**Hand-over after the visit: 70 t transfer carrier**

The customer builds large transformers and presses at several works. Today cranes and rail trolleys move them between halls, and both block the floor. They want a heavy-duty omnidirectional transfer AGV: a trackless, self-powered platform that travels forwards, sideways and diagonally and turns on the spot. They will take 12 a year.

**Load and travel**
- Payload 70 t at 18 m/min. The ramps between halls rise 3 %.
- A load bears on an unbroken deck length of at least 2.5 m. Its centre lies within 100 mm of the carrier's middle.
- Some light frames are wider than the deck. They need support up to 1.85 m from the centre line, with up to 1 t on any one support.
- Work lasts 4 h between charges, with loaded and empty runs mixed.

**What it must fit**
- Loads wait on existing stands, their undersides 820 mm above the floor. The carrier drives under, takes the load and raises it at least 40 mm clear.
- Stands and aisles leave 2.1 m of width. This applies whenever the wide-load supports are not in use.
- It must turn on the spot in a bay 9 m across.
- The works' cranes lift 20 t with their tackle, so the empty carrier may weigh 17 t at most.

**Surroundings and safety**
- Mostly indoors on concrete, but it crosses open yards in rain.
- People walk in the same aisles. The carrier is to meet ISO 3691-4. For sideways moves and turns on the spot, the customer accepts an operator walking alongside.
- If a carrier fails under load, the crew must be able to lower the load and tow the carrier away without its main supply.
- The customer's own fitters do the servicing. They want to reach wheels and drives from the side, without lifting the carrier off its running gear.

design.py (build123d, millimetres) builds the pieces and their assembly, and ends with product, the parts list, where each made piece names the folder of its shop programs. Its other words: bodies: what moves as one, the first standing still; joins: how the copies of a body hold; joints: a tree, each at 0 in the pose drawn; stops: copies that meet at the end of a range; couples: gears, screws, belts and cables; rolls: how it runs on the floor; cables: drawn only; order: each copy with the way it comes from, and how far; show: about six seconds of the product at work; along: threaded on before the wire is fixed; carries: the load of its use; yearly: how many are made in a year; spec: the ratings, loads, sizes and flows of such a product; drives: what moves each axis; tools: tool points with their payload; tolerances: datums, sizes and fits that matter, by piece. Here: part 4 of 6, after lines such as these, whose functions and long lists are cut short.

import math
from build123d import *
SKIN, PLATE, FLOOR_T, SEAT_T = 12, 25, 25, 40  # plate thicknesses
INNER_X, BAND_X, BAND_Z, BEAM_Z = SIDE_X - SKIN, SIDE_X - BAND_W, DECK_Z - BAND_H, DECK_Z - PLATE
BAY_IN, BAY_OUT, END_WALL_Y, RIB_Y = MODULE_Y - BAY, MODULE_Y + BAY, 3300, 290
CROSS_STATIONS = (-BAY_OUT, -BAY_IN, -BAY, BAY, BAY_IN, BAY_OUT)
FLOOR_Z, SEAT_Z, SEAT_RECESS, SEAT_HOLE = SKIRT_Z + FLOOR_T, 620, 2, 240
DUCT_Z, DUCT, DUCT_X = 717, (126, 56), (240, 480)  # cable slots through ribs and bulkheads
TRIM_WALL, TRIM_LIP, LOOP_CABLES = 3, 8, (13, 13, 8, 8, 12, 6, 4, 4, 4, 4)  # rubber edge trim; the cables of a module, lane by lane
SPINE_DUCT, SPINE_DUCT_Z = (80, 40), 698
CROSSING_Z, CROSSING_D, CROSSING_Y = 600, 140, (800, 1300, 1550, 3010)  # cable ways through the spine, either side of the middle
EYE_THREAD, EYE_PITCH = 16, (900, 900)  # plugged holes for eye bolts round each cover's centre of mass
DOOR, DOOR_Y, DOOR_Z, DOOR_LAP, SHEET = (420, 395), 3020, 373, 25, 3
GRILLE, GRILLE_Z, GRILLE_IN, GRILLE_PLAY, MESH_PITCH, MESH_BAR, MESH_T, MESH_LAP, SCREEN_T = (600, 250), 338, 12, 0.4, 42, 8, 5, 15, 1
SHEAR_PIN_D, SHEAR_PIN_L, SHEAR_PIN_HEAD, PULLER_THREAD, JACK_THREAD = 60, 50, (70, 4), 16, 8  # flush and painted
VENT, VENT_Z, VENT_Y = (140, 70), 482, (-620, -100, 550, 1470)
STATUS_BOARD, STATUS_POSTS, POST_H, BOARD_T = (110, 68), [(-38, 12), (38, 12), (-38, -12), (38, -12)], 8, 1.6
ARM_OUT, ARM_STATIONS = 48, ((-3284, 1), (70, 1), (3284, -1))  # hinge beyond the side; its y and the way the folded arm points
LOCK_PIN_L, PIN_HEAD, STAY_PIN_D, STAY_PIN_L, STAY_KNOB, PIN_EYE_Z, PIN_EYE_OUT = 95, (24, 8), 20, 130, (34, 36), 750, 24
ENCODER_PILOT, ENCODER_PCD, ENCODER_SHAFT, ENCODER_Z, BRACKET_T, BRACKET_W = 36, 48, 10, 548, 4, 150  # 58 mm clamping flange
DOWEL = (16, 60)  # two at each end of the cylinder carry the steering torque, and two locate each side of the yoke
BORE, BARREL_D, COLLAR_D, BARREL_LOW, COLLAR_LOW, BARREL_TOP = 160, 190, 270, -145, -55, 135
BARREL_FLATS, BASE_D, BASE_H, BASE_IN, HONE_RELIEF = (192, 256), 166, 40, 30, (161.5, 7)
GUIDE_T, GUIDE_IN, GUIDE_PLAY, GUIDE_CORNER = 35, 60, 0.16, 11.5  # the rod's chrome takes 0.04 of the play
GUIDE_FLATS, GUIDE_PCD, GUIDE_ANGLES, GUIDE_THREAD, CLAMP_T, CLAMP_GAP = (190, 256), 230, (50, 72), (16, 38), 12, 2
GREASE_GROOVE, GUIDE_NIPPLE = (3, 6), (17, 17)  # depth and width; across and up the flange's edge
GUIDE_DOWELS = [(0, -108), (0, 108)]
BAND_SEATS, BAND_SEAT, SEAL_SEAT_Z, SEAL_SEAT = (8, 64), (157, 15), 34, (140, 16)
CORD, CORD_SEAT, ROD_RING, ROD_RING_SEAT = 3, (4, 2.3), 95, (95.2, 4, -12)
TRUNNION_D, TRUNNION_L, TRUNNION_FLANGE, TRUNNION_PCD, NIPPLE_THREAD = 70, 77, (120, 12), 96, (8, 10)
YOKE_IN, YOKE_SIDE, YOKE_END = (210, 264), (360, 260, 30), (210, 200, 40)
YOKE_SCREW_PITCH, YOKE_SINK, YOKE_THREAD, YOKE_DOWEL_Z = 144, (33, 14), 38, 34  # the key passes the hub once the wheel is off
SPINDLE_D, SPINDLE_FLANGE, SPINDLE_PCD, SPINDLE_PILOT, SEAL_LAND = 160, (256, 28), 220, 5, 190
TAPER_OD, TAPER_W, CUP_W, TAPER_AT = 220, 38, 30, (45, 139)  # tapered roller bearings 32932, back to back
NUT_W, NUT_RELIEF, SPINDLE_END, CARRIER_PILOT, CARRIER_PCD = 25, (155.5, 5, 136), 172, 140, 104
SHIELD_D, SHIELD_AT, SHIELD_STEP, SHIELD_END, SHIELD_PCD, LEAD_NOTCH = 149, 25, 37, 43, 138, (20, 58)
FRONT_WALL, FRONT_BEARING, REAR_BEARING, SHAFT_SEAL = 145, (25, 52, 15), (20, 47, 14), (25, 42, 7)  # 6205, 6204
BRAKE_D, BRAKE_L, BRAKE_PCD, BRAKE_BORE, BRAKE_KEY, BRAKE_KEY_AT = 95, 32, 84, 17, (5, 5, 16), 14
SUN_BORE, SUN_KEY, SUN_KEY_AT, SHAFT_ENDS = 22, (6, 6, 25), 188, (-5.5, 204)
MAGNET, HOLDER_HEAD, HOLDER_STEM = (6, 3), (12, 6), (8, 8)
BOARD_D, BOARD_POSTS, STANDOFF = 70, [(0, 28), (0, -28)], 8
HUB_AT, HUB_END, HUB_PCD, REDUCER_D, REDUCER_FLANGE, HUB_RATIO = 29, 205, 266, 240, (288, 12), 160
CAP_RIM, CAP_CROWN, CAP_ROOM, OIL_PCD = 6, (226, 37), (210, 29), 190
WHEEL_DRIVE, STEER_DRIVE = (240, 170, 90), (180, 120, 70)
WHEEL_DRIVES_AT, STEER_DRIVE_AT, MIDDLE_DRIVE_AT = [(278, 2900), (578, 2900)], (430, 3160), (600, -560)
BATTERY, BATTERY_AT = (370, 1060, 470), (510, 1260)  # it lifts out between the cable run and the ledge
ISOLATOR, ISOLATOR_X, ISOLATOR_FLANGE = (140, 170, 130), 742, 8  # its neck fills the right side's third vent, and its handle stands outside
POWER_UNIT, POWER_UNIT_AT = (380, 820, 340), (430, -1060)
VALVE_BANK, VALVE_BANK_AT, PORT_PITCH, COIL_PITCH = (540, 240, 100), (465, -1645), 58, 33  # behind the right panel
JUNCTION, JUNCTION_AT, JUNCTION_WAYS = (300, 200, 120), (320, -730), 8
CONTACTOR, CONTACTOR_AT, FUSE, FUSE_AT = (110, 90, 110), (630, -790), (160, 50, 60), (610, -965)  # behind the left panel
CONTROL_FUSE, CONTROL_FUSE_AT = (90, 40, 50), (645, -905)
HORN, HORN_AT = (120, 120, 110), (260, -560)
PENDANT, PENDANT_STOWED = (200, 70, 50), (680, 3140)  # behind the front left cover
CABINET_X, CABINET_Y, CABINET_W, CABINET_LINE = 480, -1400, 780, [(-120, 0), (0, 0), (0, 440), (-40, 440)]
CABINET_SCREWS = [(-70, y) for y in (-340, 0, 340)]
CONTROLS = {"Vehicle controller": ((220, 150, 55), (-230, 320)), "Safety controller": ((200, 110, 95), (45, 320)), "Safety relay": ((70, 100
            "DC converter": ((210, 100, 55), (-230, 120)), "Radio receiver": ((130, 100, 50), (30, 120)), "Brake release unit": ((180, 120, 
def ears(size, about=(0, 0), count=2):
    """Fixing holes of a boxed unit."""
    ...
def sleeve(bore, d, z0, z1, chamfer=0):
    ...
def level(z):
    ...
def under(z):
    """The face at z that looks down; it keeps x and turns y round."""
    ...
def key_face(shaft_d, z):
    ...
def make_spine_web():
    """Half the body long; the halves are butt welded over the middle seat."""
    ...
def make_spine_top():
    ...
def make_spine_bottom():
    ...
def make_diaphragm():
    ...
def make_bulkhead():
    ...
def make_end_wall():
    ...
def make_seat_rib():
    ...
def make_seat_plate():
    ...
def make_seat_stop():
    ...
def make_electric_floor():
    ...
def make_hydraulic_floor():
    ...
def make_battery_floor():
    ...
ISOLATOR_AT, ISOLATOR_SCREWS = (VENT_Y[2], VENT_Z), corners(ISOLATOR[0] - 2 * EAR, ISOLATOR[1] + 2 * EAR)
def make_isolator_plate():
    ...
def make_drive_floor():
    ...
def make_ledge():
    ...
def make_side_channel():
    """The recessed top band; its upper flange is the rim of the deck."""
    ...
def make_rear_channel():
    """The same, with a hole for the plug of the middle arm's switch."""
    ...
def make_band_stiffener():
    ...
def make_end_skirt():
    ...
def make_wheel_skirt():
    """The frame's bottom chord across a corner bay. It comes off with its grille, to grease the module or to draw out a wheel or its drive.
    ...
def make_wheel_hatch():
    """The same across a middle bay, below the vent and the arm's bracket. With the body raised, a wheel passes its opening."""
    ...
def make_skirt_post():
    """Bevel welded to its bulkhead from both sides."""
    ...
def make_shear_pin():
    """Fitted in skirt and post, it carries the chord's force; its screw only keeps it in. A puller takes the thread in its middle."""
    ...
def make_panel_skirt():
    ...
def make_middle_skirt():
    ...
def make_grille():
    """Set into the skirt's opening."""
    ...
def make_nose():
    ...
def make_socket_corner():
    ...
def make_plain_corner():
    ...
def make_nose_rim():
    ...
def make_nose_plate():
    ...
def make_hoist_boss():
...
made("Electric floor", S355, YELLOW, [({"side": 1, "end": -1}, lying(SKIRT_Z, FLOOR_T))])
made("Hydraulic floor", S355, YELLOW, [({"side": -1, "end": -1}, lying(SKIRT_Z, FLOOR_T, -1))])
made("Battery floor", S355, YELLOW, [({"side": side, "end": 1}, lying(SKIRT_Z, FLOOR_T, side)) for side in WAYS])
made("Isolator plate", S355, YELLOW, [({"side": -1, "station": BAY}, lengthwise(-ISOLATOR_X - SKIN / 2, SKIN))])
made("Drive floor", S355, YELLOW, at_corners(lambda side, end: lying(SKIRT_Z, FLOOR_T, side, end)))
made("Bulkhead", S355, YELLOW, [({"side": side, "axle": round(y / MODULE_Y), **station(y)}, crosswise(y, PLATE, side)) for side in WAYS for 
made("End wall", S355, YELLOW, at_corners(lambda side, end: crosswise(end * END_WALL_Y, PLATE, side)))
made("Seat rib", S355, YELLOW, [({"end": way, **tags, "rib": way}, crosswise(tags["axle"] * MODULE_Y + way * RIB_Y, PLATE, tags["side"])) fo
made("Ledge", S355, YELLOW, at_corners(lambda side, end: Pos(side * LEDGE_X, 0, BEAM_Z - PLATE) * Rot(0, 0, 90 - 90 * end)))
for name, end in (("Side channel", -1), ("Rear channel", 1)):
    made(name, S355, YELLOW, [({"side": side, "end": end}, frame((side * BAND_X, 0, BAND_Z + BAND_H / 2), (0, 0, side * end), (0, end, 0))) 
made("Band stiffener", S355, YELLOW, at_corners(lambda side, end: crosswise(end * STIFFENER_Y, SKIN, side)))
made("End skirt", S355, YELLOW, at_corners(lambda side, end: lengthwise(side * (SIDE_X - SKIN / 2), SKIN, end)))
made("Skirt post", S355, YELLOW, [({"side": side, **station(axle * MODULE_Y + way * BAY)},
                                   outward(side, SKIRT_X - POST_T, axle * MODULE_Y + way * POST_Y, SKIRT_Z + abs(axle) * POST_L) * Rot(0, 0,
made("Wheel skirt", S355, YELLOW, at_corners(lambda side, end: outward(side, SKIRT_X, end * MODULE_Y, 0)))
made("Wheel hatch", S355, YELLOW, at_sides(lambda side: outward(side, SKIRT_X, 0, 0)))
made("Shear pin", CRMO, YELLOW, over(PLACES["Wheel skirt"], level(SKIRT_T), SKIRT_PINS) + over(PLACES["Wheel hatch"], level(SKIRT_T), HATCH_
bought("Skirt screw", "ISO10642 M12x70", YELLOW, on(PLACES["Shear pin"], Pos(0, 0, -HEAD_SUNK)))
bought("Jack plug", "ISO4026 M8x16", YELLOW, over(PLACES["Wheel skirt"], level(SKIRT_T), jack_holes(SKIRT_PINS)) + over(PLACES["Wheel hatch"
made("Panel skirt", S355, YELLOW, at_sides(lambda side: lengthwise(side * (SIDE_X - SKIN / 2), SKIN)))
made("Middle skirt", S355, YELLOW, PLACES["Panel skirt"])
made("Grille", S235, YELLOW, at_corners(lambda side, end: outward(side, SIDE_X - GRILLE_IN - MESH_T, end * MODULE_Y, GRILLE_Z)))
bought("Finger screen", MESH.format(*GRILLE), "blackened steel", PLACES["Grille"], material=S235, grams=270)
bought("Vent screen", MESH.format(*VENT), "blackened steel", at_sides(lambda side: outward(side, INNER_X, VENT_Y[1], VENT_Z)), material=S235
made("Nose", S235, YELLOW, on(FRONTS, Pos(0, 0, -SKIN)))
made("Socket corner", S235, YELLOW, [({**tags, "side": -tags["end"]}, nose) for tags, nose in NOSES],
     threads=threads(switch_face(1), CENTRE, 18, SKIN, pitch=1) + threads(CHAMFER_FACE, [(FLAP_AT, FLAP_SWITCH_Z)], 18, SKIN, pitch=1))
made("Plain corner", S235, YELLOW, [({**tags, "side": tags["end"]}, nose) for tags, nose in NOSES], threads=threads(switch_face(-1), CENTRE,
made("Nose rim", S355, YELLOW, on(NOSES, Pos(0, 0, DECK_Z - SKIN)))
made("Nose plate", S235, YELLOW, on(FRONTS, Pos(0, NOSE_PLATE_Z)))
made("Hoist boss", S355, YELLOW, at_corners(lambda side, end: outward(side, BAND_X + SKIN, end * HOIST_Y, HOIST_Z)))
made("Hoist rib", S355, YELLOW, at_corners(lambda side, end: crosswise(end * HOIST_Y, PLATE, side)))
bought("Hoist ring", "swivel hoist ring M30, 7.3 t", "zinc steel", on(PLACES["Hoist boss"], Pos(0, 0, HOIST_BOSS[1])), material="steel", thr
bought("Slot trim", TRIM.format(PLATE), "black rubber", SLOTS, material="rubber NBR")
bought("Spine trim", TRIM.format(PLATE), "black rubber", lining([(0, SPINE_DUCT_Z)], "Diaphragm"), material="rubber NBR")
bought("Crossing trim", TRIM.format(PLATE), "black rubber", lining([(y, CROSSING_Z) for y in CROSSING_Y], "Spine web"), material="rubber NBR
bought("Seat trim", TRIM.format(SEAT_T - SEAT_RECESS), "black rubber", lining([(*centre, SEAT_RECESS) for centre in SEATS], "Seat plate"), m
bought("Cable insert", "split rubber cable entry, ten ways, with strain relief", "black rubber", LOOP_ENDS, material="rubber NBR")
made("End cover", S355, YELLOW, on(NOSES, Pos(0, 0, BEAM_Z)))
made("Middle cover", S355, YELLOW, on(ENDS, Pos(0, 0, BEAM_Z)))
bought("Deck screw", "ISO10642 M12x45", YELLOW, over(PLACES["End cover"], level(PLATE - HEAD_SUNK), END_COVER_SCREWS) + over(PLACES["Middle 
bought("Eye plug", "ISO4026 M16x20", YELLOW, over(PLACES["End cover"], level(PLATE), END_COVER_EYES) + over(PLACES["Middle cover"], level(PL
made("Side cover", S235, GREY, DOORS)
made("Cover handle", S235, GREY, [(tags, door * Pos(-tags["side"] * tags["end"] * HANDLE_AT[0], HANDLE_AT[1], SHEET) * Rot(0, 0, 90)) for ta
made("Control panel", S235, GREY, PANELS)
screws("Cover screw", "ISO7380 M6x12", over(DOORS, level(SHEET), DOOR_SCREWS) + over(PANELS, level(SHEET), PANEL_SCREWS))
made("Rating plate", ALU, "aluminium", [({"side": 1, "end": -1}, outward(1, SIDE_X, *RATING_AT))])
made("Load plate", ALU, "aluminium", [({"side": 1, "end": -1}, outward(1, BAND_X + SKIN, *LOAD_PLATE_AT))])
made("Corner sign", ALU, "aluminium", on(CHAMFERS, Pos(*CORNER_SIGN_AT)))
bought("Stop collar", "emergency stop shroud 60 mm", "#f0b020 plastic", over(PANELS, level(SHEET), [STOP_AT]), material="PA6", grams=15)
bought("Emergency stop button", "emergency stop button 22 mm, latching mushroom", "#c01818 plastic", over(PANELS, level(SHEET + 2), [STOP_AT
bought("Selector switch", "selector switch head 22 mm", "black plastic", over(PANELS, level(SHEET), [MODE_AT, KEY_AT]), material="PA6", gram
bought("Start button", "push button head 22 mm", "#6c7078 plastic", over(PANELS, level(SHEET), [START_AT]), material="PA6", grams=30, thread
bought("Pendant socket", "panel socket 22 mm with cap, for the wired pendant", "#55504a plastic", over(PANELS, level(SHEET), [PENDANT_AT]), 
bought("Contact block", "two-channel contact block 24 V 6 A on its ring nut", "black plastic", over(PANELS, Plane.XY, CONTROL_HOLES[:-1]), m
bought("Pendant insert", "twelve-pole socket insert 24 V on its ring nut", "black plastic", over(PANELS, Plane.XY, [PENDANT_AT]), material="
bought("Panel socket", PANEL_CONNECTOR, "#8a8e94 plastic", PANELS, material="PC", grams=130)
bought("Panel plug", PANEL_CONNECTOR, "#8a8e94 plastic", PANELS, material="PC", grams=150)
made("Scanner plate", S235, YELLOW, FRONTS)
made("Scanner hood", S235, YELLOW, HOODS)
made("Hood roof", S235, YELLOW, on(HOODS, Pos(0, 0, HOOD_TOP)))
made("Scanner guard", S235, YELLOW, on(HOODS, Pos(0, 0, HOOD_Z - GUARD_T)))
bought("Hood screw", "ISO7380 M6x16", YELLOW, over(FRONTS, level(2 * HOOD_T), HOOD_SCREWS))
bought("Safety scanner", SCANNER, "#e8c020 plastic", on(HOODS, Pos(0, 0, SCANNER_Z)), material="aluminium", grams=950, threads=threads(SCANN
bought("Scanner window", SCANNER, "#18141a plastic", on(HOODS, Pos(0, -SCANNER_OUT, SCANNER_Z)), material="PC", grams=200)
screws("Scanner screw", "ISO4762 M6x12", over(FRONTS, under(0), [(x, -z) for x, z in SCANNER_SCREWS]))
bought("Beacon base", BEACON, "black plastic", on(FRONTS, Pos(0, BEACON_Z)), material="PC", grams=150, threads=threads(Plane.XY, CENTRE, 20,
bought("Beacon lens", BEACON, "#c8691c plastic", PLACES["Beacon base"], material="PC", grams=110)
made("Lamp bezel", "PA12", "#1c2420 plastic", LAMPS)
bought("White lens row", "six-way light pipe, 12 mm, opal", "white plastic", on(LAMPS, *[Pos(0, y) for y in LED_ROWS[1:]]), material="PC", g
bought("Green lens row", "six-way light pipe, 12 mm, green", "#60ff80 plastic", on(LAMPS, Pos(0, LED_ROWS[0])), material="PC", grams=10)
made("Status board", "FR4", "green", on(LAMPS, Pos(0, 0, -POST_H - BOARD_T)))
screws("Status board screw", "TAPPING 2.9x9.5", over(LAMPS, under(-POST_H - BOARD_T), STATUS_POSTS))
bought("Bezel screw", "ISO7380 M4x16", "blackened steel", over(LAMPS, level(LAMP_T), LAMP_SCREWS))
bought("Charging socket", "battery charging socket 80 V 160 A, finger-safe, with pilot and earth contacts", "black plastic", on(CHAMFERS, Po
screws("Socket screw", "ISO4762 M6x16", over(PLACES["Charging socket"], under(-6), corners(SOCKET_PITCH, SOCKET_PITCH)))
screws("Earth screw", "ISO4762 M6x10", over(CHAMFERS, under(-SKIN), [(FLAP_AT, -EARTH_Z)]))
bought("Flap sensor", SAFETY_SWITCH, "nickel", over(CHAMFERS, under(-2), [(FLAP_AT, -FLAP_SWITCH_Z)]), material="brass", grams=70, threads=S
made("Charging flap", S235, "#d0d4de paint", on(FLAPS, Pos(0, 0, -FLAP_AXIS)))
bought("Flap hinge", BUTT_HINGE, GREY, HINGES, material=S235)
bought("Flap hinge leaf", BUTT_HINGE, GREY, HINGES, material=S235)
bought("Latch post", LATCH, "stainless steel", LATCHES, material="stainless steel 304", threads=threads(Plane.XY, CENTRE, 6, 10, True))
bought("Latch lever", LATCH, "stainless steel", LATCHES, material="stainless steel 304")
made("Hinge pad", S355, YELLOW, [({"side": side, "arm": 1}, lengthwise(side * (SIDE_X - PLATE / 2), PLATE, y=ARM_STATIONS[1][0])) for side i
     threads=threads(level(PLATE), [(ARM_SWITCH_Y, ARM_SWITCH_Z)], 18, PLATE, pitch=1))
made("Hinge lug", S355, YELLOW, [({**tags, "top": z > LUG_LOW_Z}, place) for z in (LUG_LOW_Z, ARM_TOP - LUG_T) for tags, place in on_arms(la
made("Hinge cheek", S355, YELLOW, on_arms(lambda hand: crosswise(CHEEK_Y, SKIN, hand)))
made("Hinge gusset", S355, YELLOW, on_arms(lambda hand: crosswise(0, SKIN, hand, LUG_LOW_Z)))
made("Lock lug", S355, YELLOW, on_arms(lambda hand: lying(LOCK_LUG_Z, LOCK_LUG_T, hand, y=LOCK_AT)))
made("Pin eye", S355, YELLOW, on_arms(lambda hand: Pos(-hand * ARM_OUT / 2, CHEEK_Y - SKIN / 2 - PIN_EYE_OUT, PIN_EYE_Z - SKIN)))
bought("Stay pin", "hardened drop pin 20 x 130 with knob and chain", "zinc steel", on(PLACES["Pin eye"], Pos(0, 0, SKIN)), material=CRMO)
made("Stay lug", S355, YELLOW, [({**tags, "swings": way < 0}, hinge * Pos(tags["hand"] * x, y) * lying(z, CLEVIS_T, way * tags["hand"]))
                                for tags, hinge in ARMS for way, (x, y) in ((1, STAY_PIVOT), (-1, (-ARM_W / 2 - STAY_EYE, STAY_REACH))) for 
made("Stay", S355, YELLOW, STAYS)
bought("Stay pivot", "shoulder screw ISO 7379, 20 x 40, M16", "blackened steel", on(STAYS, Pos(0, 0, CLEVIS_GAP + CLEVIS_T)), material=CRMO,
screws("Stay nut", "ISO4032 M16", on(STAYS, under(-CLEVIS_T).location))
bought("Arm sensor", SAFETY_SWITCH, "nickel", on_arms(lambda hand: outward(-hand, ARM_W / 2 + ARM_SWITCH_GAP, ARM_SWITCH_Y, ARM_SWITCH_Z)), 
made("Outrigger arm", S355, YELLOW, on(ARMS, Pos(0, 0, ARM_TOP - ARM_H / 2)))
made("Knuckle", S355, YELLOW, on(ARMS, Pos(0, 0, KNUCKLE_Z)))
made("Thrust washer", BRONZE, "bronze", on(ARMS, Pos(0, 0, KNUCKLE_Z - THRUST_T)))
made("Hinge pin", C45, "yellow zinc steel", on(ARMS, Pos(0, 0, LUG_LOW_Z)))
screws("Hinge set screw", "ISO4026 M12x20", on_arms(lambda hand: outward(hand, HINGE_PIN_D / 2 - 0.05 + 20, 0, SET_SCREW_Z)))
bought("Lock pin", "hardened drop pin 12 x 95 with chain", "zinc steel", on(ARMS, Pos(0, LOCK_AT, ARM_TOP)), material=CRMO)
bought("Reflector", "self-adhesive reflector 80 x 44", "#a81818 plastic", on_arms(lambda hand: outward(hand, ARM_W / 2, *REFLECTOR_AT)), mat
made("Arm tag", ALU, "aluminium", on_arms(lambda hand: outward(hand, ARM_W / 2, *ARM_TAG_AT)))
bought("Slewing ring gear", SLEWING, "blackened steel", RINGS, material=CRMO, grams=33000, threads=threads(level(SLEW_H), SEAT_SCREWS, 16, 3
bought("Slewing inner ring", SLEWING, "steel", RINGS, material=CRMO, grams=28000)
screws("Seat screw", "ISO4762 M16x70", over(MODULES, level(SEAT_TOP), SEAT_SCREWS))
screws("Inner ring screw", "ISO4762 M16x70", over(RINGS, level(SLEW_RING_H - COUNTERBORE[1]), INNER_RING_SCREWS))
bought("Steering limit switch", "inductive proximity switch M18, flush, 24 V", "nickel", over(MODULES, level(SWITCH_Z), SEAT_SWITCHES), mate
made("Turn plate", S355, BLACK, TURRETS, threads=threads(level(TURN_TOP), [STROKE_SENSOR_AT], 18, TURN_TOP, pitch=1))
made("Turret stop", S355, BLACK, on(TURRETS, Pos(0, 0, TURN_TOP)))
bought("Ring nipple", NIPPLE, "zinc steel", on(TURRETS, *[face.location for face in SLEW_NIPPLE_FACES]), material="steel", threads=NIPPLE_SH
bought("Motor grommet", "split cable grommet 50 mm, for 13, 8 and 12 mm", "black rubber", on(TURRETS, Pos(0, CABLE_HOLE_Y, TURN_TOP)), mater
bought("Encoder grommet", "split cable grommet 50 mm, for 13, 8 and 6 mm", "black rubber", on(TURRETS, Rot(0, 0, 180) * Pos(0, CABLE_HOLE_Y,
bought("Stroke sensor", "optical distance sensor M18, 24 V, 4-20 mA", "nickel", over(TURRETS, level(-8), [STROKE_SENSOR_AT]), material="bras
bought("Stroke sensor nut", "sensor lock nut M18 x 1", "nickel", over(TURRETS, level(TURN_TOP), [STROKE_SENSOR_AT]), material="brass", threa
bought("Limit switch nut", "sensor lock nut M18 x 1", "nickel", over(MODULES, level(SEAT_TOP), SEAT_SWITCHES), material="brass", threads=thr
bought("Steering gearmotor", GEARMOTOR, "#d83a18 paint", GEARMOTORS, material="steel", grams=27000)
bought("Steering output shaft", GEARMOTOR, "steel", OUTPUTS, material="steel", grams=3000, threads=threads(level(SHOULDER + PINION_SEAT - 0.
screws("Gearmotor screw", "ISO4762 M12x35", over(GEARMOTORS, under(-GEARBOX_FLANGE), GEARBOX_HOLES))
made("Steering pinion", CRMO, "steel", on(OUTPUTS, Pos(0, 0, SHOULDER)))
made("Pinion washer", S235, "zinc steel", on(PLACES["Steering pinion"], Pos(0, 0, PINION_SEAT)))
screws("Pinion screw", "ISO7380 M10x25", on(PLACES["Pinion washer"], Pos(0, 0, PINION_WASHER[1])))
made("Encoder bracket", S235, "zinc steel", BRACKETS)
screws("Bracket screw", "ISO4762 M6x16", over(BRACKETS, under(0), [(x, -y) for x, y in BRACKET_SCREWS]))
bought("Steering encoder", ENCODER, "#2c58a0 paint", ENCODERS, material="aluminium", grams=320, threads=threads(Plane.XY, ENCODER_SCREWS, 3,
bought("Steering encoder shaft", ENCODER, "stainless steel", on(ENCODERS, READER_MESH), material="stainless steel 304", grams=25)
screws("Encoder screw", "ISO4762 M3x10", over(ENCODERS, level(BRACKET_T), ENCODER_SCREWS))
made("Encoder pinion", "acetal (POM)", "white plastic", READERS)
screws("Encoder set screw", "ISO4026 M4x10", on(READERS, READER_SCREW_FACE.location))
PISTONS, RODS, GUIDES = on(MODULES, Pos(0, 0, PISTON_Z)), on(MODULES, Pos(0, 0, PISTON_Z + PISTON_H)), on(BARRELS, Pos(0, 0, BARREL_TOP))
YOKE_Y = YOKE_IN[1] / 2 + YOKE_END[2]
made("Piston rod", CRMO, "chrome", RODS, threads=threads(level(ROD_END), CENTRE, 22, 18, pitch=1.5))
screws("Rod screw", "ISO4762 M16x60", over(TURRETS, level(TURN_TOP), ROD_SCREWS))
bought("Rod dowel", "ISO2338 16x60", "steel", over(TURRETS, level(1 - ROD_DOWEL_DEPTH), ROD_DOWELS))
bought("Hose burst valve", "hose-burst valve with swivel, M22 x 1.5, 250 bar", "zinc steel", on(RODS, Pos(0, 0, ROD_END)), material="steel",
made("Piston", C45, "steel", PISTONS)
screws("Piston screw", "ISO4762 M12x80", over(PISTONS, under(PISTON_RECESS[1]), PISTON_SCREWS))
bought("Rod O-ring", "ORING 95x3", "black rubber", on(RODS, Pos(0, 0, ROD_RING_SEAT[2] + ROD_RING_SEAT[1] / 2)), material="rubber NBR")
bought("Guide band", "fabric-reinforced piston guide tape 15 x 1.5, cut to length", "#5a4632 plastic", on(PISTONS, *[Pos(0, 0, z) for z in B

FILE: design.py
bought("Piston seal", "polyurethane piston seal 160 x 140 x 16", "#2878c8 rubber", on(PISTONS, Pos(0, 0, SEAL_SEAT_Z)), material="TPU", grams=70)
made("Cylinder barrel", S355, BLACK, BARRELS)
made("Cylinder base", S355, BLACK, on(BARRELS, Pos(0, 0, BARREL_LOW + BASE_IN - BASE_H)))
made("Rod guide", BRONZE, "bronze", GUIDES)
made("Rod wiper", "rubber NBR", "black rubber", on(GUIDES, Pos(0, 0, WIPER_Z)))
made("Guide clamp", S355, "zinc steel", on(GUIDES, Pos(0, 0, GUIDE_T)))
bought("Breather", "sintered breather M8 x 1", "bronze", on(GUIDES, BREATHER_FACE.location), material="brass", threads=NIPPLE_SHANK)
bought("Guide nipple", NIPPLE, "zinc steel", over(GUIDES, GUIDE_EDGE, [GUIDE_NIPPLE]), material="steel", threads=NIPPLE_SHANK)
screws("Guide screw", "ISO4762 M16x80", over(GUIDES, level(GUIDE_T + CLAMP_T), GUIDE_SCREWS))
bought("Guide dowel", "ISO2338 16x60", "steel", over(GUIDES, level(1 - GUIDE_DOWEL_DEPTH), GUIDE_DOWELS))
made("Trunnion bush", BRONZE, "bronze", on(TRUNNIONS, Pos(0, 0, BARREL_FLATS[1] / 2)))
made("Yoke end", S355, BLACK, on(TRUNNIONS, Pos(0, 0, YOKE_IN[1] / 2)))
made("Yoke side", S355, BLACK, on(WHEELS, Pos(0, 0, -YOKE_SIDE[2])))
screws("Yoke screw", "ISO4762 M20x50", over(PLACES["Yoke side"], level(YOKE_SIDE[2] - YOKE_SINK[1]), YOKE_SCREWS))
bought("Yoke dowel", "ISO2338 16x60", "steel", over(PLACES["Yoke end"], YOKE_END_FACES[0].offset(1 - YOKE_DOWEL_DEPTH), [(0, YOKE_DOWEL_Z)]) + over(PLACES["Yoke end"], YOKE_END_FACES[1].offset(1 - YOKE_DOWEL_DEPTH), [(0, YOKE_DOWEL_Z)]))
made("Trunnion pin", CRMO, "steel", on(TRUNNIONS, Pos(0, 0, YOKE_Y)))
screws("Trunnion screw", "ISO4762 M10x35", over(PLACES["Trunnion pin"], level(TRUNNION_FLANGE[1]), TRUNNION_SCREWS))
bought("Grease nipple", NIPPLE, "zinc steel", on(PLACES["Trunnion pin"], Pos(0, 0, TRUNNION_FLANGE[1])), material="steel", threads=NIPPLE_SHANK)
for (kind, (thread, *_)), face, poles, pitch, grams in zip(HUB_PLUGS.items(), PLUG_FACES, ("six-pole 70 A", "twelve-pole"), (1.5, 1), (260, 80)):
    bought(f"{kind} socket", f"keyed {poles} socket M{thread}, IP67, on a stud M20 x 1.5", "nickel", on(DRIVEN, Pos(0, 0, -YOKE_SIDE[2]) * face.location), material="brass", grams=grams / 2,
           threads=threads(Plane.XY, CENTRE, 20, 9, True, 1.5) + threads(level(PLUG_SEAT), CENTRE, thread, PLUG_THREAD + 3, True, pitch))
    bought(f"{kind} plug", f"keyed {poles} plug M{thread}, IP67, with cable clamp", "nickel", PLACES[f"{kind} socket"], material="brass", grams=grams,
           threads=threads(under(PLUG_SEAT - PLUG_THREAD), CENTRE, thread, PLUG_THREAD, pitch=pitch))

# ---- wheels and hub drives
TYRE = "polyurethane tyre 450 x 200, cast on a bolt-on steel rim 290, 12 t standing, 9 t at 18 m/min"
WHEEL_MOTOR = "frameless servo motor 125 x 60, 76.8 V 3 kW 14 N m 2040 rpm"
BRAKE, REDUCER, TAPER = "spring-applied brake 24 V 20 W 16 N m", "single-stage cycloidal reducer 160:1, 2000 N m, with a turning case", "tapered roller bearing 32932, 160 x 220 x 38"
INNER_TAPERS, OUTER_TAPERS = on(WHEELS, Pos(0, 0, TAPER_AT[0])), on(WHEELS, Pos(0, 0, TAPER_AT[1]) * FLIP)
FRONT_BEARINGS, REAR_BEARINGS = on(DRIVEN, Pos(0, 0, FRONT_WALL)), on(DRIVEN, Pos(0, 0, REAR_BEARING_AT))
BOARD_AT = BRAKE_AT - STANDOFF - BOARD_T
NUT_THREAD = threads(level(NUT_END), CENTRE, SPINDLE_D, NUT_END - sum(NUT_RELIEF[1:]), True, 3)
made("Spindle", CRMO, "steel", DRIVEN, threads=NUT_THREAD)
made("Idler spindle", CRMO, "steel", IDLERS, threads=NUT_THREAD)
screws("Spindle screw", "ISO4762 M16x40", over(PLACES["Yoke side"], under(COUNTERBORE[1]), SPINDLE_SCREWS))
bought("Wheel motor stator", WHEEL_MOTOR, "copper", DRIVEN, material="steel", grams=4100)
bought("Wheel motor rotor", WHEEL_MOTOR, "nickel", DRIVEN, material="steel", grams=1900)
made("Rotor shaft", CRMO, "steel", DRIVEN)
bought("Bearing spring", "wave spring washer 43 x 51 x 0.5 for a 6205, free height 4, 150 N at 2.4", "blackened steel", on(DRIVEN, Pos(0, 0, SPRING_SEAT)), material="spring steel", flexible=True)
bought("Front bearing outer", "BEARING 6205", "steel", FRONT_BEARINGS)
bought("Front bearing inner", "BEARING 6205", "steel", FRONT_BEARINGS)
bought("Rear bearing outer", "BEARING 6204", "steel", REAR_BEARINGS)
bought("Rear bearing inner", "BEARING 6204", "steel", REAR_BEARINGS)
bought("Shaft seal", "radial shaft seal DIN 3760 25 x 42 x 7", "black rubber", on(DRIVEN, Pos(0, 0, SPINDLE_END - SHAFT_SEAL[2])), material="rubber NBR", grams=10)
made("End shield", ALU, "aluminium", DRIVEN)
screws("Shield screw", "ISO4762 M5x25", over(DRIVEN, under(SHIELD_AT), SHIELD_SCREWS))
bought("Brake body", BRAKE, "blackened steel", DRIVEN, material="steel", grams=1300, threads=threads(under(BRAKE_AT), BOARD_POSTS, 3, 7))
bought("Brake disc", BRAKE, "steel", DRIVEN, material="steel", grams=200)
bought("Brake key", "parallel key DIN 6885 A 5x5x16", "steel", on(DRIVEN, key_face(BRAKE_BORE, BRAKE_KEY_AT).location), material=C45)
screws("Brake screw", "ISO4762 M5x45", over(DRIVEN, under(BRAKE_AT), [(x, -y) for x, y in BRAKE_SCREWS]))
made("Magnet holder", ALU, "aluminium", on(DRIVEN, Pos(0, 0, SHAFT_ENDS[0])))
# The magnet is magnetised across its diameter.
bought("Encoder magnet", "MAGNET 6x3", "nickel", on(PLACES["Magnet holder"], Pos(0, 0, MAGNET_POCKET[1] - MAGNET[1])))
bought("Board standoff", "hexagon spacer M3 x 8, male and female", "brass", over(DRIVEN, under(BRAKE_AT), BOARD_POSTS), material="brass", threads=threads(Plane.XY, CENTRE, 3, 5, True) + threads(level(STANDOFF), CENTRE, 3, 6))
made("Encoder board", "FR4", "green", on(DRIVEN, Pos(0, 0, BOARD_AT)))
screws("Board screw", "ISO4762 M3x6", over(DRIVEN, under(BOARD_AT), BOARD_POSTS))
made("Wheel hub", C45, BLACK, WHEELS)
bought("Tyre band", TYRE, "blackened steel", WHEELS, material="steel", grams=18000)
bought("Tyre", TYRE, "#9c6a48 rubber", WHEELS, material="TPU", grams=19500)
bought("Inner taper cone", TAPER, "steel", INNER_TAPERS, material="steel", grams=2900)
bought("Inner taper cup", TAPER, "steel", INNER_TAPERS, material="steel", grams=1300)
bought("Outer taper cone", TAPER, "steel", OUTER_TAPERS, material="steel", grams=2900)
bought("Outer taper cup", TAPER, "steel", OUTER_TAPERS, material="steel", grams=1300)
bought("Hub seal", "radial shaft seal DIN 3760 190 x 220 x 15", "black rubber", on(WHEELS, Pos(0, 0, HUB_AT)), material="rubber NBR", grams=240)
bought("Hub lock washer", "tab washer MBL 32", "steel", on(WHEELS, Pos(0, 0, TAPER_AT[1])), material="steel")
bought("Hub lock nut", "bearing lock nut KML 32, M160 x 3", "blackened steel", on(WHEELS, Pos(0, 0, NUT_AT)), material="steel", threads=threads(level(NUT_W), CENTRE, SPINDLE_D, NUT_W, pitch=3))
bought("Sun key", "parallel key DIN 6885 A 6x6x25", "steel", on(DRIVEN, key_face(SUN_BORE, SUN_KEY_AT).location), material=C45)
bought("Reducer carrier", REDUCER, "steel", DRIVEN, material="steel", grams=15000)
bought("Reducer ring", REDUCER, "blackened steel", DRIVEN, material="steel", grams=7000)
bought("Reducer sun", REDUCER, "steel", DRIVEN, material="steel", grams=730)
screws("Carrier screw, thread lock", "ISO4762 M12x70", over(DRIVEN, level(CARRIER_END - CARRIER_SINK), CARRIER_SCREWS))
bought("Friction shim", "diamond-coated friction shim 78 x 130 x 0.2, friction 0.5", "nickel", on(DRIVEN, Pos(0, 0, SPINDLE_END)), material="steel")
bought("Hub O-ring", "ORING 240x3", "black rubber", on(WHEELS, Pos(0, 0, HUB_END - CORD_SEAT[1] / 2)), material="rubber NBR")
bought("Cap O-ring", "ORING 210x3", "black rubber", on(DRIVEN, Pos(0, 0, RING_END + CORD_SEAT[1] / 2)), material="rubber NBR")
made("Hub cap", S355, BLACK, on(DRIVEN, Pos(0, 0, RING_END)))
made("Idler cap", S355, BLACK, on(IDLERS, Pos(0, 0, HUB_END)))
screws("Cap screw", "ISO4762 M12x35", over(WHEELS, level(RING_END + CAP_RIM), CAP_SCREWS))
screws("Wheel screw", "ISO4762 M12x45", over(WHEELS, level(RIM_END), WHEEL_SCREWS))
bought("Oil plug", "screw plug M12 x 1.5 with its sealing ring", "zinc steel", over(PLACES["Hub cap"], level(CAP_CROWN[1]), OIL_HOLES), material="steel", threads=threads(Plane.XY, CENTRE, 12, 8, True, 1.5))


# ---- equipment
def on_floor(side, at, end=1):
    return [({"side": side, "end": end}, Pos(side * at[0], end * at[1], FLOOR_Z))]


def foot_screws(name, size, count=2, t=5):
    return over(PLACES[name], level(t), ears(size, count=count))


CABINET = on_floor(1, (CABINET_X, CABINET_Y))
CONTROL_PLACES = {name: over(CABINET, CABINET_FACE, [at]) for name, (size, at) in CONTROLS.items()}
bought("Wheel drive", "servo drive 80 V, 60 A rated, 120 A peak, with safe torque off and brake output", "#30343a paint", [place for side, end in CORNERS for at in WHEEL_DRIVES_AT for place in on_floor(side, at, end)], material="aluminium", grams=3600)
bought("Steering drive", "servo drive 80 V, 35 A rated, 70 A peak, with safe torque off, safe inputs and brake output", "#30343a paint",
       [place for side in WAYS for axle in AXLES for place in (on_floor(side, STEER_DRIVE_AT, axle) if axle else on_floor(side, MIDDLE_DRIVE_AT))], material="aluminium", grams=1700)
bought("Battery", "LiFePO4 battery pack 76.8 V 230 Ah with management, charge contactor, thermistors and fuse", "#2f7d3c paint", on_floor(1, BATTERY_AT) + on_floor(-1, BATTERY_AT), material="steel", grams=210000)
ISOLATOR_SWITCH = "two-pole battery isolator switch 96 V 400 A, snap action, with padlockable handle"
bought("Battery isolator", ISOLATOR_SWITCH, "black plastic", [({"side": -1}, outward(-1, ISOLATOR_X, *ISOLATOR_AT))], material="PA6", grams=3400)
bought("Isolator handle", ISOLATOR_SWITCH, "#b02020 plastic", PLACES["Battery isolator"], material="PA6", grams=120)
screws("Isolator screw", "ISO4762 M8x20", over(PLACES["Battery isolator"], under(-ISOLATOR_FLANGE), ISOLATOR_SCREWS))
bought("Hydraulic power unit", "hydraulic power unit 76.8 V 6 kW, 29 l/min, 160 bar, with 24 V starter, 50 l tank, level and temperature switch", "#2c58a0 paint", on_floor(-1, POWER_UNIT_AT), material="steel", grams=125000)
bought("Valve bank", "four-station lift valve bank 24 V, six ports, each with load-holding valve, relief and pressure sensor; four link valves with reverse check, four accumulator lock-out valves, hand lowering valve", "zinc steel", on_floor(-1, VALVE_BANK_AT), material="steel", grams=82000, threads=threads(level(VALVE_BANK[2]), ACCUMULATORS, 22, 18, pitch=1.5))
bought("Accumulator", "diaphragm accumulator 1.4 l, 250 bar, precharged with nitrogen to 55 bar", BLACK, over(PLACES["Valve bank"], level(VALVE_BANK[2]), ACCUMULATORS), material="steel", grams=5500, threads=threads(Plane.XY, CENTRE, 22, 14, True, 1.5))
bought("Distribution block", "fused two-pole distribution block 80 V 400 A", "#8a8e94 plastic", on_floor(1, JUNCTION_AT), material="PA6", grams=6000)
bought("Main contactor", "DC contactor 80 V 400 A with precharge, 24 V coil", "black plastic", on_floor(1, CONTACTOR_AT), material="PA6", grams=1800)
bought("Main fuse", "fuse 80 V 400 A in its holder", "white plastic", on_floor(1, FUSE_AT), material="PA6", grams=500)
bought("Control fuse", "fuse 80 V 16 A in its holder", "white plastic", on_floor(1, CONTROL_FUSE_AT), material="PA6", grams=150)
bought("Antenna", "radio antenna 2.4 GHz on a magnet foot", "black plastic", [({"side": 1, "end": -1}, Pos(BAND_X + 28, VENT_Y[0], BAND_Z) * FLIP)], material="ABS", grams=120)
bought("Horn", "warning horn 24 V 10 W", "black plastic", on_floor(-1, HORN_AT), material="ABS", grams=500)
bought("Pendant", "wired pendant 24 V with stop and hold-to-run buttons, 8 m spiral lead, plug and magnet back", "#e8c020 plastic", on(on_floor(1, PENDANT_STOWED, -1), Rot(0, 0, 90)), material="PA6", grams=900)
made("Cabinet panel", S235, "zinc steel", CABINET)
bought("Vehicle controller", "vehicle controller 24 V 15 W with CAN, Ethernet and valve outputs", "#8a8e94 paint", CONTROL_PLACES["Vehicle controller"], material="aluminium", grams=1400)
bought("Safety controller", "modular safety controller 24 V 8 W, PL e", "#e8c020 plastic", CONTROL_PLACES["Safety controller"], material="PC", grams=700)
bought("Safety relay", "safety relay 24 V 16 A, two force-guided contacts in series", "#e8c020 plastic", CONTROL_PLACES["Safety relay"], material="PC", grams=400)
bought("Brake release unit", "brake release unit 24 V 16 A with its own 6 Ah battery, fuse, and inputs for a hold-to-run pendant", "#8a8e94 paint", CONTROL_PLACES["Brake release unit"], material="aluminium", grams=3400)
bought("DC converter", "isolated DC converter 80 V to 24 V, 600 W, with remote on", "aluminium", CONTROL_PLACES["DC converter"], material="aluminium", grams=1500)
bought("Radio receiver", "remote control receiver 24 V 4 W with safe stop", "#e06818 plastic", CONTROL_PLACES["Radio receiver"], material="PC", grams=500)
screws("Control screw", "ISO4762 M4x12", [place for name, (size, _) in CONTROLS.items() for place in foot_screws(name, size, t=SHEET + 5)])
screws("Floor screw", "ISO4762 M8x20", over(CABINET, level(BRACKET_T), CABINET_SCREWS) + [place for name, size in (("Wheel drive", WHEEL_DRIVE), ("Steering drive", STEER_DRIVE), ("Distribution block", JUNCTION), ("Main contactor", CONTACTOR), ("Main fuse", FUSE), ("Control fuse", CONTROL_FUSE), ("Horn", HORN)) for place in foot_screws(name, size)])

screws("Foot screw", "ISO4762 M12x30", [place for name, size in (("Battery", BATTERY), ("Hydraulic power unit", POWER_UNIT), ("Valve bank", VALVE_BANK)) for place in foot_screws(name, size, 4, 10)])


def placed(name, piece):
    return [location * piece for _, location in PLACES[name]]


if __name__ == "__main__":
    assembly = Compound(children=[
        *placed("Spine web", make_spine_web()),  # Spine web
        *placed("Spine top", make_spine_top()),  # Spine top
        *placed("Spine bottom", make_spine_bottom()),  # Spine bottom
        *placed("Diaphragm", make_diaphragm()),  # Diaphragm
        *placed("Seat plate", make_seat_plate()),  # Seat plate
        *placed("Seat stop", make_seat_stop()),  # Seat stop
        *placed("Electric floor", make_electric_floor()),  # Electric floor
        *placed("Hydraulic floor", make_hydraulic_floor()),  # Hydraulic floor
        *placed("Battery floor", make_battery_floor()),  # Battery floor
        *placed("Isolator plate", make_isolator_plate()),  # Isolator plate
        *placed("Drive floor", make_drive_floor()),  # Drive floor
        *placed("Bulkhead", make_bulkhead()),  # Bulkhead
        *placed("End wall", make_end_wall()),  # End wall
        *placed("Seat rib", make_seat_rib()),  # Seat rib
        *placed("Ledge", make_ledge()),  # Ledge
        *placed("Side channel", make_side_channel()),  # Side channel
        *placed("Rear channel", make_rear_channel()),  # Rear channel
        *placed("Band stiffener", make_band_stiffener()),  # Band stiffener
        *placed("End skirt", make_end_skirt()),  # End skirt
        *placed("Skirt post", make_skirt_post()),  # Skirt post
        *placed("Wheel skirt", make_wheel_skirt()),  # Wheel skirt
        *placed("Wheel hatch", make_wheel_hatch()),  # Wheel hatch
        *placed("Shear pin", make_shear_pin()),  # Shear pin
        *placed("Skirt screw", make_countersunk_screw(12, 70)),  # Skirt screw
        *placed("Jack plug", make_set_screw(JACK_THREAD, 16)),  # Jack plug
        *placed("Panel skirt", make_panel_skirt()),  # Panel skirt
        *placed("Middle skirt", make_middle_skirt()),  # Middle skirt
        *placed("Grille", make_grille()),  # Grille
        *placed("Finger screen", make_finger_screen(GRILLE, -MESH_BAR)),  # Finger screen
        *placed("Vent screen", make_finger_screen(VENT, MESH_LAP)),  # Vent screen
        *placed("Nose", make_nose()),  # Nose
        *placed("Socket corner", make_socket_corner()),  # Socket corner
        *placed("Plain corner", make_plain_corner()),  # Plain corner
        *placed("Nose rim", make_nose_rim()),  # Nose rim
        *placed("Nose plate", make_nose_plate()),  # Nose plate
        *placed("Hoist boss", make_hoist_boss()),  # Hoist boss
        *placed("Hoist rib", make_hoist_rib()),  # Hoist rib
        *placed("Hoist ring", make_hoist_ring()),  # Hoist ring
        *placed("Slot trim", make_edge_trim(DUCT, PLATE)),  # Slot trim
        *placed("Spine trim", make_edge_trim(SPINE_DUCT, PLATE)),  # Spine trim
        *placed("Crossing trim", make_edge_trim((CROSSING_D, CROSSING_D), PLATE)),  # Crossing trim
        *placed("Seat trim", make_edge_trim((SEAT_HOLE, SEAT_HOLE), SEAT_T - SEAT_RECESS)),  # Seat trim
        *placed("Cable insert", make_edge_trim(DUCT, PLATE, LOOP_CABLES)),  # Cable insert
        *placed("End cover", make_end_cover()),  # End cover
        *placed("Middle cover", make_middle_cover()),  # Middle cover
        *placed("Deck screw", make_countersunk_screw(12, 45)),  # Deck screw
        *placed("Eye plug", make_set_screw(EYE_THREAD, 20)),  # Eye plug
        *placed("Side cover", make_side_cover()),  # Side cover
        *placed("Cover handle", make_cover_handle()),  # Cover handle
        *placed("Control panel", make_control_panel()),  # Control panel
        *placed("Cover screw", make_button_screw(6, 12)),  # Cover screw
        *placed("Rating plate", make_rating_plate()),  # Rating plate
        *placed("Load plate", make_load_plate()),  # Load plate
        *placed("Corner sign", make_corner_sign()),  # Corner sign
        *placed("Stop collar", make_stop_collar()),  # Stop collar
        *placed("Emergency stop button", make_stop_button()),  # Emergency stop button
        *placed("Selector switch", make_selector()),  # Selector switch
        *placed("Start button", make_start_button()),  # Start button
        *placed("Pendant socket", make_pendant_socket()),  # Pendant socket
        *placed("Contact block", make_contact_block()),  # Contact block
        *placed("Pendant insert", make_pendant_insert()),  # Pendant insert
        *placed("Panel socket", make_panel_socket()),  # Panel socket
        *placed("Panel plug", make_panel_plug()),  # Panel plug
        *placed("Scanner plate", make_scanner_plate()),  # Scanner plate
        *placed("Scanner hood", make_scanner_hood()),  # Scanner hood
        *placed("Hood roof", make_hood_roof()),  # Hood roof
        *placed("Scanner guard", make_scanner_guard()),  # Scanner guard
        *placed("Hood screw", make_button_screw(6, 16)),  # Hood screw
        *placed("Safety scanner", make_scanner_body()),  # Safety scanner
        *placed("Scanner window", make_scanner_window()),  # Scanner window
        *placed("Scanner screw", make_cap_screw(6, 12)),  # Scanner screw
        *placed("Beacon base", make_beacon_base()),  # Beacon base
        *placed("Beacon lens", make_beacon_lens()),  # Beacon lens
        *placed("Lamp bezel", make_lamp_bezel()),  # Lamp bezel
        *placed("White lens row", make_lens_row()),  # White lens row
        *placed("Green lens row", make_lens_row()),  # Green lens row
        *placed("Status board", make_status_board()),  # Status board
        *placed("Status board screw", make_tapping_screw()),  # Status board screw
        *placed("Bezel screw", make_button_screw(4, 16)),  # Bezel screw
        *placed("Charging socket", make_charging_socket()),  # Charging socket
        *placed("Socket screw", make_cap_screw(6, 16)),  # Socket screw
        *placed("Earth screw", make_cap_screw(6, 10)),  # Earth screw
        *placed("Flap sensor", make_barrel_sensor()),  # Flap sensor
        *placed("Charging flap", make_charging_flap()),  # Charging flap
        *placed("Flap hinge", make_hinge_fixed()),  # Flap hinge
        *placed("Flap hinge leaf", make_hinge_leaf()),  # Flap hinge leaf
        *placed("Latch post", make_latch_post()),  # Latch post
        *placed("Latch lever", make_latch_lever()),  # Latch lever
        *placed("Hinge pad", make_hinge_pad()),  # Hinge pad
        *placed("Hinge lug", make_hinge_lug()),  # Hinge lug
        *placed("Hinge cheek", make_hinge_cheek()),  # Hinge cheek
        *placed("Hinge gusset", make_hinge_gusset()),  # Hinge gusset
        *placed("Lock lug", make_lock_lug()),  # Lock lug
        *placed("Pin eye", make_pin_eye()),  # Pin eye
        *placed("Stay pin", make_stay_pin()),  # Stay pin
        *placed("Stay lug", make_stay_lug()),  # Stay lug
        *placed("Stay", make_stay()),  # Stay
        *placed("Stay pivot", make_shoulder_screw()),  # Stay pivot
        *placed("Stay nut", make_nut(16)),  # Stay nut
        *placed("Arm sensor", make_barrel_sensor()),  # Arm sensor
        *placed("Outrigger arm", make_outrigger_arm()),  # Outrigger arm
        *placed("Knuckle", make_knuckle()),  # Knuckle
        *placed("Thrust washer", make_thrust_washer()),  # Thrust washer
        *placed("Hinge pin", make_hinge_pin()),  # Hinge pin
        *placed("Hinge set screw", make_set_screw(12, 20)),  # Hinge set screw
        *placed("Lock pin", make_drop_pin(LOCK_PIN_L)),  # Lock pin
        *placed("Reflector", make_reflector()),  # Reflector
        *placed("Arm tag", make_arm_tag()),  # Arm tag
        *placed("Slewing ring gear", make_slewing_outer()),  # Slewing ring gear
        *placed("Slewing inner ring", make_slewing_inner()),  # Slewing inner ring
        *placed("Seat screw", make_cap_screw(16, 70)),  # Seat screw
        *placed("Inner ring screw", make_cap_screw(16, 70)),  # Inner ring screw
        *placed("Steering limit switch", make_barrel_sensor()),  # Steering limit switch
        *placed("Turn plate", make_turn_plate()),  # Turn plate
        *placed("Turret stop", make_turret_stop()),  # Turret stop
        *placed("Ring nipple", make_grease_nipple()),  # Ring nipple
        *placed("Motor grommet", make_grommet(LOOP_CABLES[4])),  # Motor grommet
        *placed("Encoder grommet", make_grommet(LOOP_CABLES[5])),  # Encoder grommet
        *placed("Stroke sensor", make_barrel_sensor()),  # Stroke sensor
        *placed("Stroke sensor nut", make_sensor_nut()),  # Stroke sensor nut
        *placed("Limit switch nut", make_sensor_nut()),  # Limit switch nut
        *placed("Steering gearmotor", make_steering_gearmotor()),  # Steering gearmotor
        *placed("Steering output shaft", make_steering_output()),  # Steering output shaft
        *placed("Gearmotor screw", make_cap_screw(12, 35)),  # Gearmotor screw
        *placed("Steering pinion", make_steering_pinion()),  # Steering pinion
        *placed("Pinion washer", make_pinion_washer()),  # Pinion washer
        *placed("Pinion screw", make_button_screw(10, 25)),  # Pinion screw
        *placed("Encoder bracket", make_encoder_bracket()),  # Encoder bracket
        *placed("Bracket screw", make_cap_screw(6, 16)),  # Bracket screw
        *placed("Steering encoder", make_encoder_body()),  # Steering encoder
        *placed("Steering encoder shaft", make_encoder_shaft()),  # Steering encoder shaft
        *placed("Encoder screw", make_cap_screw(3, 10)),  # Encoder screw
        *placed("Encoder pinion", make_encoder_pinion()),  # Encoder pinion
        *placed("Encoder set screw", make_set_screw(4, 10)),  # Encoder set screw
        *placed("Piston rod", make_piston_rod()),  # Piston rod
        *placed("Rod screw", make_cap_screw(16, 60)),  # Rod screw
        *placed("Rod dowel", make_dowel(*DOWEL)),  # Rod dowel
        *placed("Hose burst valve", make_burst_valve()),  # Hose burst valve
        *placed("Piston", make_piston()),  # Piston
        *placed("Piston screw", make_cap_screw(12, 80)),  # Piston screw
        *placed("Rod O-ring", make_o_ring(ROD_RING)),  # Rod O-ring
        *placed("Guide band", make_guide_band()),  # Guide band
        *placed("Piston seal", make_piston_seal()),  # Piston seal
        *placed("Cylinder barrel", make_cylinder_barrel()),  # Cylinder barrel
        *placed("Cylinder base", make_cylinder_base()),  # Cylinder base
        *placed("Rod guide", make_rod_guide()),  # Rod guide
        *placed("Rod wiper", make_rod_wiper()),  # Rod wiper
        *placed("Guide clamp", make_guide_clamp()),  # Guide clamp
        *placed("Breather", make_breather()),  # Breather
        *placed("Guide nipple", make_grease_nipple()),  # Guide nipple
        *placed("Guide screw", make_cap_screw(16, 80)),  # Guide screw
        *placed("Guide dowel", make_dowel(*DOWEL)),  # Guide dowel
        *placed("Trunnion bush", make_trunnion_bush()),  # Trunnion bush
        *placed("Yoke end", make_yoke_end()),  # Yoke end
        *placed("Yoke side", make_yoke_side()),  # Yoke side
        *placed("Yoke screw", make_cap_screw(20, 50)),  # Yoke screw
        *placed("Yoke dowel", make_dowel(*DOWEL)),  # Yoke dowel
        *placed("Trunnion pin", make_trunnion_pin()),  # Trunnion pin
        *placed("Trunnion screw", make_cap_screw(10, 35)),  # Trunnion screw
        *placed("Grease nipple", make_grease_nipple()),  # Grease nipple
        *placed("Power socket", make_hub_socket(HUB_PLUGS["Power"][0])),  # Power socket
        *placed("Power plug", make_hub_plug(*HUB_PLUGS["Power"])),  # Power plug
        *placed("Signal socket", make_hub_socket(HUB_PLUGS["Signal"][0])),  # Signal socket
        *placed("Signal plug", make_hub_plug(*HUB_PLUGS["Signal"])),  # Signal plug
        *placed("Spindle", make_spindle()),  # Spindle
        *placed("Idler spindle", make_idler_spindle()),  # Idler spindle
        *placed("Spindle screw", make_cap_screw(16, 40)),  # Spindle screw
        *placed("Wheel motor stator", make_stator()),  # Wheel motor stator
        *placed("Wheel motor rotor", make_rotor()),  # Wheel motor rotor
        *placed("Rotor shaft", make_rotor_shaft()),  # Rotor shaft
        *placed("Bearing spring", make_wave_spring()),  # Bearing spring
        *placed("Front bearing outer", make_outer_ring(FRONT_BEARING)),  # Front bearing outer
        *placed("Front bearing inner", make_inner_ring(FRONT_BEARING)),  # Front bearing inner
        *placed("Rear bearing outer", make_outer_ring(REAR_BEARING)),  # Rear bearing outer
        *placed("Rear bearing inner", make_inner_ring(REAR_BEARING)),  # Rear bearing inner
        *placed("Shaft seal", make_lip_seal(*SHAFT_SEAL)),  # Shaft seal
        *placed("End shield", make_end_shield()),  # End shield
        *placed("Shield screw", make_cap_screw(5, 25)),  # Shield screw
        *placed("Brake body", make_brake_body()),  # Brake body
        *placed("Brake disc", make_brake_disc()),  # Brake disc
        *placed("Brake key", make_key(BRAKE_KEY)),  # Brake key
        *placed("Brake screw", make_cap_screw(5, 45)),  # Brake screw
        *placed("Magnet holder", make_magnet_holder()),  # Magnet holder
        *placed("Encoder magnet", turned(sleeve(0, MAGNET[0], 0, MAGNET[1], 0.15))),  # Encoder magnet
        *placed("Board standoff", make_standoff()),  # Board standoff
        *placed("Encoder board", make_encoder_board()),  # Encoder board
        *placed("Board screw", make_cap_screw(3, 6)),  # Board screw
        *placed("Wheel hub", make_wheel_hub()),  # Wheel hub
        *placed("Tyre band", make_tyre_band()),  # Tyre band
        *placed("Tyre", make_tyre()),  # Tyre
        *placed("Inner taper cone", make_taper_cone()),  # Inner taper cone
        *placed("Inner taper cup", make_taper_cup()),  # Inner taper cup
        *placed("Outer taper cone", make_taper_cone()),  # Outer taper cone
        *placed("Outer taper cup", make_taper_cup()),  # Outer taper cup
        *placed("Hub seal", make_lip_seal(SEAL_LAND, TAPER_OD, 15)),  # Hub seal
        *placed("Hub lock washer", make_lock_washer()),  # Hub lock washer
        *placed("Hub lock nut", make_lock_nut()),  # Hub lock nut
        *placed("Sun key", make_key(SUN_KEY)),  # Sun key
        *placed("Reducer carrier", make_reducer_carrier()),  # Reducer carrier
        *placed("Reducer ring", make_reducer_ring()),  # Reducer ring
        *placed("Reducer sun", make_reducer_sun()),  # Reducer sun
        *placed("Carrier screw, thread lock", make_cap_screw(12, 70)),  # Carrier screw, thread lock
        *placed("Friction shim", make_friction_shim()),  # Friction shim
        *placed("Hub O-ring", make_o_ring(REDUCER_D)),  # Hub O-ring
        *placed("Cap O-ring", make_o_ring(CAP_ROOM[0])),  # Cap O-ring
        *placed("Hub cap", make_hub_cap()),  # Hub cap
        *placed("Idler cap", make_idler_cap()),  # Idler cap
        *placed("Cap screw", make_cap_screw(12, 35)),  # Cap screw
        *placed("Wheel screw", make_cap_screw(12, 45)),  # Wheel screw
        *placed("Oil plug", make_oil_plug()),  # Oil plug
        *placed("Wheel drive", make_servo_drive(WHEEL_DRIVE)),  # Wheel drive
        *placed("Steering drive", make_servo_drive(STEER_DRIVE)),  # Steering drive
        *placed("Battery", make_battery()),  # Battery
        *placed("Battery isolator", make_isolator()),  # Battery isolator
        *placed("Isolator handle", make_isolator_handle()),  # Isolator handle
        *placed("Isolator screw", make_cap_screw(8, 20)),  # Isolator screw
        *placed("Hydraulic power unit", make_power_unit()),  # Hydraulic power unit
        *placed("Valve bank", make_valve_bank()),  # Valve bank
        *placed("Accumulator", make_accumulator()),  # Accumulator
        *placed("Distribution block", make_distribution_block()),  # Distribution block
        *placed("Main contactor", make_power_part(CONTACTOR)),  # Main contactor
        *placed("Main fuse", make_power_part(FUSE)),  # Main fuse
        *placed("Control fuse", make_power_part(CONTROL_FUSE)),  # Control fuse
        *placed("Antenna", make_antenna()),  # Antenna
        *placed("Horn", make_horn()),  # Horn
        *placed("Pendant", make_pendant()),  # Pendant
        *placed("Cabinet panel", make_cabinet_panel()),  # Cabinet panel
        *placed("Vehicle controller", make_control_unit(CONTROLS["Vehicle controller"][0])),  # Vehicle controller
        *placed("Safety controller", make_control_unit(CONTROLS["Safety controller"][0])),  # Safety controller
        *placed("Safety relay", make_control_unit(CONTROLS["Safety relay"][0])),  # Safety relay
        *placed("Brake release unit", make_control_unit(CONTROLS["Brake release unit"][0])),  # Brake release unit
        *placed("DC converter", make_control_unit(CONTROLS["DC converter"][0])),  # DC converter
        *placed("Radio receiver", make_control_unit(CONTROLS["Radio receiver"][0])),  # Radio receiver
        *placed("Control screw", make_cap_screw(4, 12)),  # Control screw
        *placed("Floor screw", make_cap_screw(8, 20)),  # Floor screw
        *placed("Foot screw", make_cap_screw(12, 30)),  # Foot screw
    ])


# ================================================================ what holds, moves and goes together
def agree(a, b):
    return all(b.get(key, value) == value for key, value in a.items())


def found(name, tags):
    return [(f"{name}-{k + 1}", location) for k, (own, location) in enumerate(PLACES[name]) if agree(own, tags)]


def copies(tags, *names):
    return [copy for name in names for copy, _ in found(name, tags)]


def join(kind, name, *others, **only):
    """Joins each copy to those copies of the others that share its side, end, axle, wheel or arm."""
    return [[f"{name}-{k + 1}", other, kind] for k, (tags, _) in enumerate(PLACES[name]) if agree(tags, only) for other in copies({**only, **tags}, *others)]


def point(location, x=0, y=0, z=0):
    return [round(v, 3) + 0 for v in (location * Pos(x, y, z)).position]


def heading(location, way):
    return [round(b - a, 3) + 0 for a, b in zip(point(location), point(location, *way))]


RUBBERS = ("Slot trim", "Spine trim", "Crossing trim", "Seat trim", "Cable insert")
FLOORS, CHANNELS, NOSE_CORNERS = ("Electric floor", "Hydraulic floor", "Battery floor"), ("Side channel", "Rear channel"), ("Socket corner", "Plain corner")
ARM_ENDS = [station(y)["end"] for y, _ in ARM_STATIONS]

# Fillet and bevel welds, MAG. The frame is welded, stress-relieved and milled at its seats, and then takes the seat stops; no step names the furnace
# What is cut through a weldment, or reamed through two pieces at assembly, is programmed on the single piece
JOINS = [
    *join("weld", "Spine web", "Spine top", "Spine bottom", "Diaphragm", "Seat plate", *FLOORS, "Drive floor", "Bulkhead", "End wall", "Seat rib", "Nose"),
    *[[*copies(tags, name), "weld"] for name, tags in (("Spine web", {"side": 1}), ("Spine web", {"side": -1}), ("Spine top", {}))],
    *join("weld", "Seat plate", "Seat rib", *CHANNELS, "Seat stop", "Bulkhead"),
    *[pair for y in CROSS_STATIONS for name in ("Bulkhead", "Skirt post") for pair in join("weld", name, *(FLOORS if abs(y) < BAY_OUT else ["Drive floor"]), station=y)],
    *join("weld", "Bulkhead", *CHANNELS, "Skirt post", "Isolator plate"),
    *[pair for y in CROSS_STATIONS for pair in join("weld", "Bulkhead", "End skirt" if abs(y) == BAY_OUT else "Panel skirt" if y == -BAY_IN else "Middle skirt", station=y)],
    *join("weld", "Isolator plate", "Battery floor"),
    *join("weld", "Drive floor", "End wall", "End skirt"),
    *[pair for name in CHANNELS for pair in join("weld", name, "Ledge", "Band stiffener", "End skirt", "Middle skirt", "Hoist boss", "Hoist rib")],
    *[[*copies({"side": side}, *CHANNELS), "weld"] for side in WAYS],
    *join("weld", "Hoist rib", "Ledge"),
    *join("weld", "Panel skirt", "Side channel", "Middle skirt", *FLOORS, end=-1),
    *join("weld", "Middle skirt", *FLOORS, "Vent screen"),
    *join("weld", "Grille", "Wheel skirt", "Finger screen"),
    *join("weld", "Nose", *NOSE_CORNERS, "Nose rim", "Nose plate"),
    *[pair for name in NOSE_CORNERS for pair in join("weld", name, "End skirt", "End wall", "Nose rim")],
    *join("weld", "Socket corner", "Flap hinge"),
    *join("weld", "Hinge pad", "Rear channel"),
    *join("weld", "Hinge lug", "Hinge cheek"),
    *join("weld", "Hinge lug", "Hinge gusset", top=False),
    *[pair for arm, end in ((0, -1), (2, 1)) for name in ("Hinge lug", "Hinge cheek", "Hinge gusset") for pair in join("weld", name, *NOSE_CORNERS, arm=arm, end=end)],
    *join("weld", "Hinge cheek", "Hinge pad", "Middle skirt", arm=1),
    *join("weld", "Hinge lug", "Hinge pad", top=True),
    *join("weld", "Hinge lug", "Middle skirt", arm=1, top=False),
    *join("weld", "Hinge gusset", "Middle skirt", arm=1),
    *[pair for arm, end in enumerate(ARM_ENDS) for name in ("Lock lug", "Stay lug") for pair in join("weld", name, *CHANNELS, arm=arm, end=end, swings=False)],
    *join("weld", "Pin eye", "Hinge cheek"),
    *join("weld", "Outrigger arm", "Knuckle", "Stay lug", swings=True),
    *join("weld", "Side cover", "Cover handle"),
    *join("weld", "Charging flap", "Flap hinge leaf"),
    *join("weld", "Scanner hood", "Hood roof", "Scanner guard"),
    *join("weld", "Cylinder barrel", "Cylinder base"),
    *join("weld", "Turn plate", "Turret stop"),
    *join("rests", "Stay pin", "Pin eye"),  # parked; it drops through the arm's clevis and the stay's eye to hold the arm open
    *join("magnet", "Antenna", "Side channel"),
    *join("magnet", "Pendant", "Drive floor"),
    *join("glue", "Panel socket", "Control panel"),
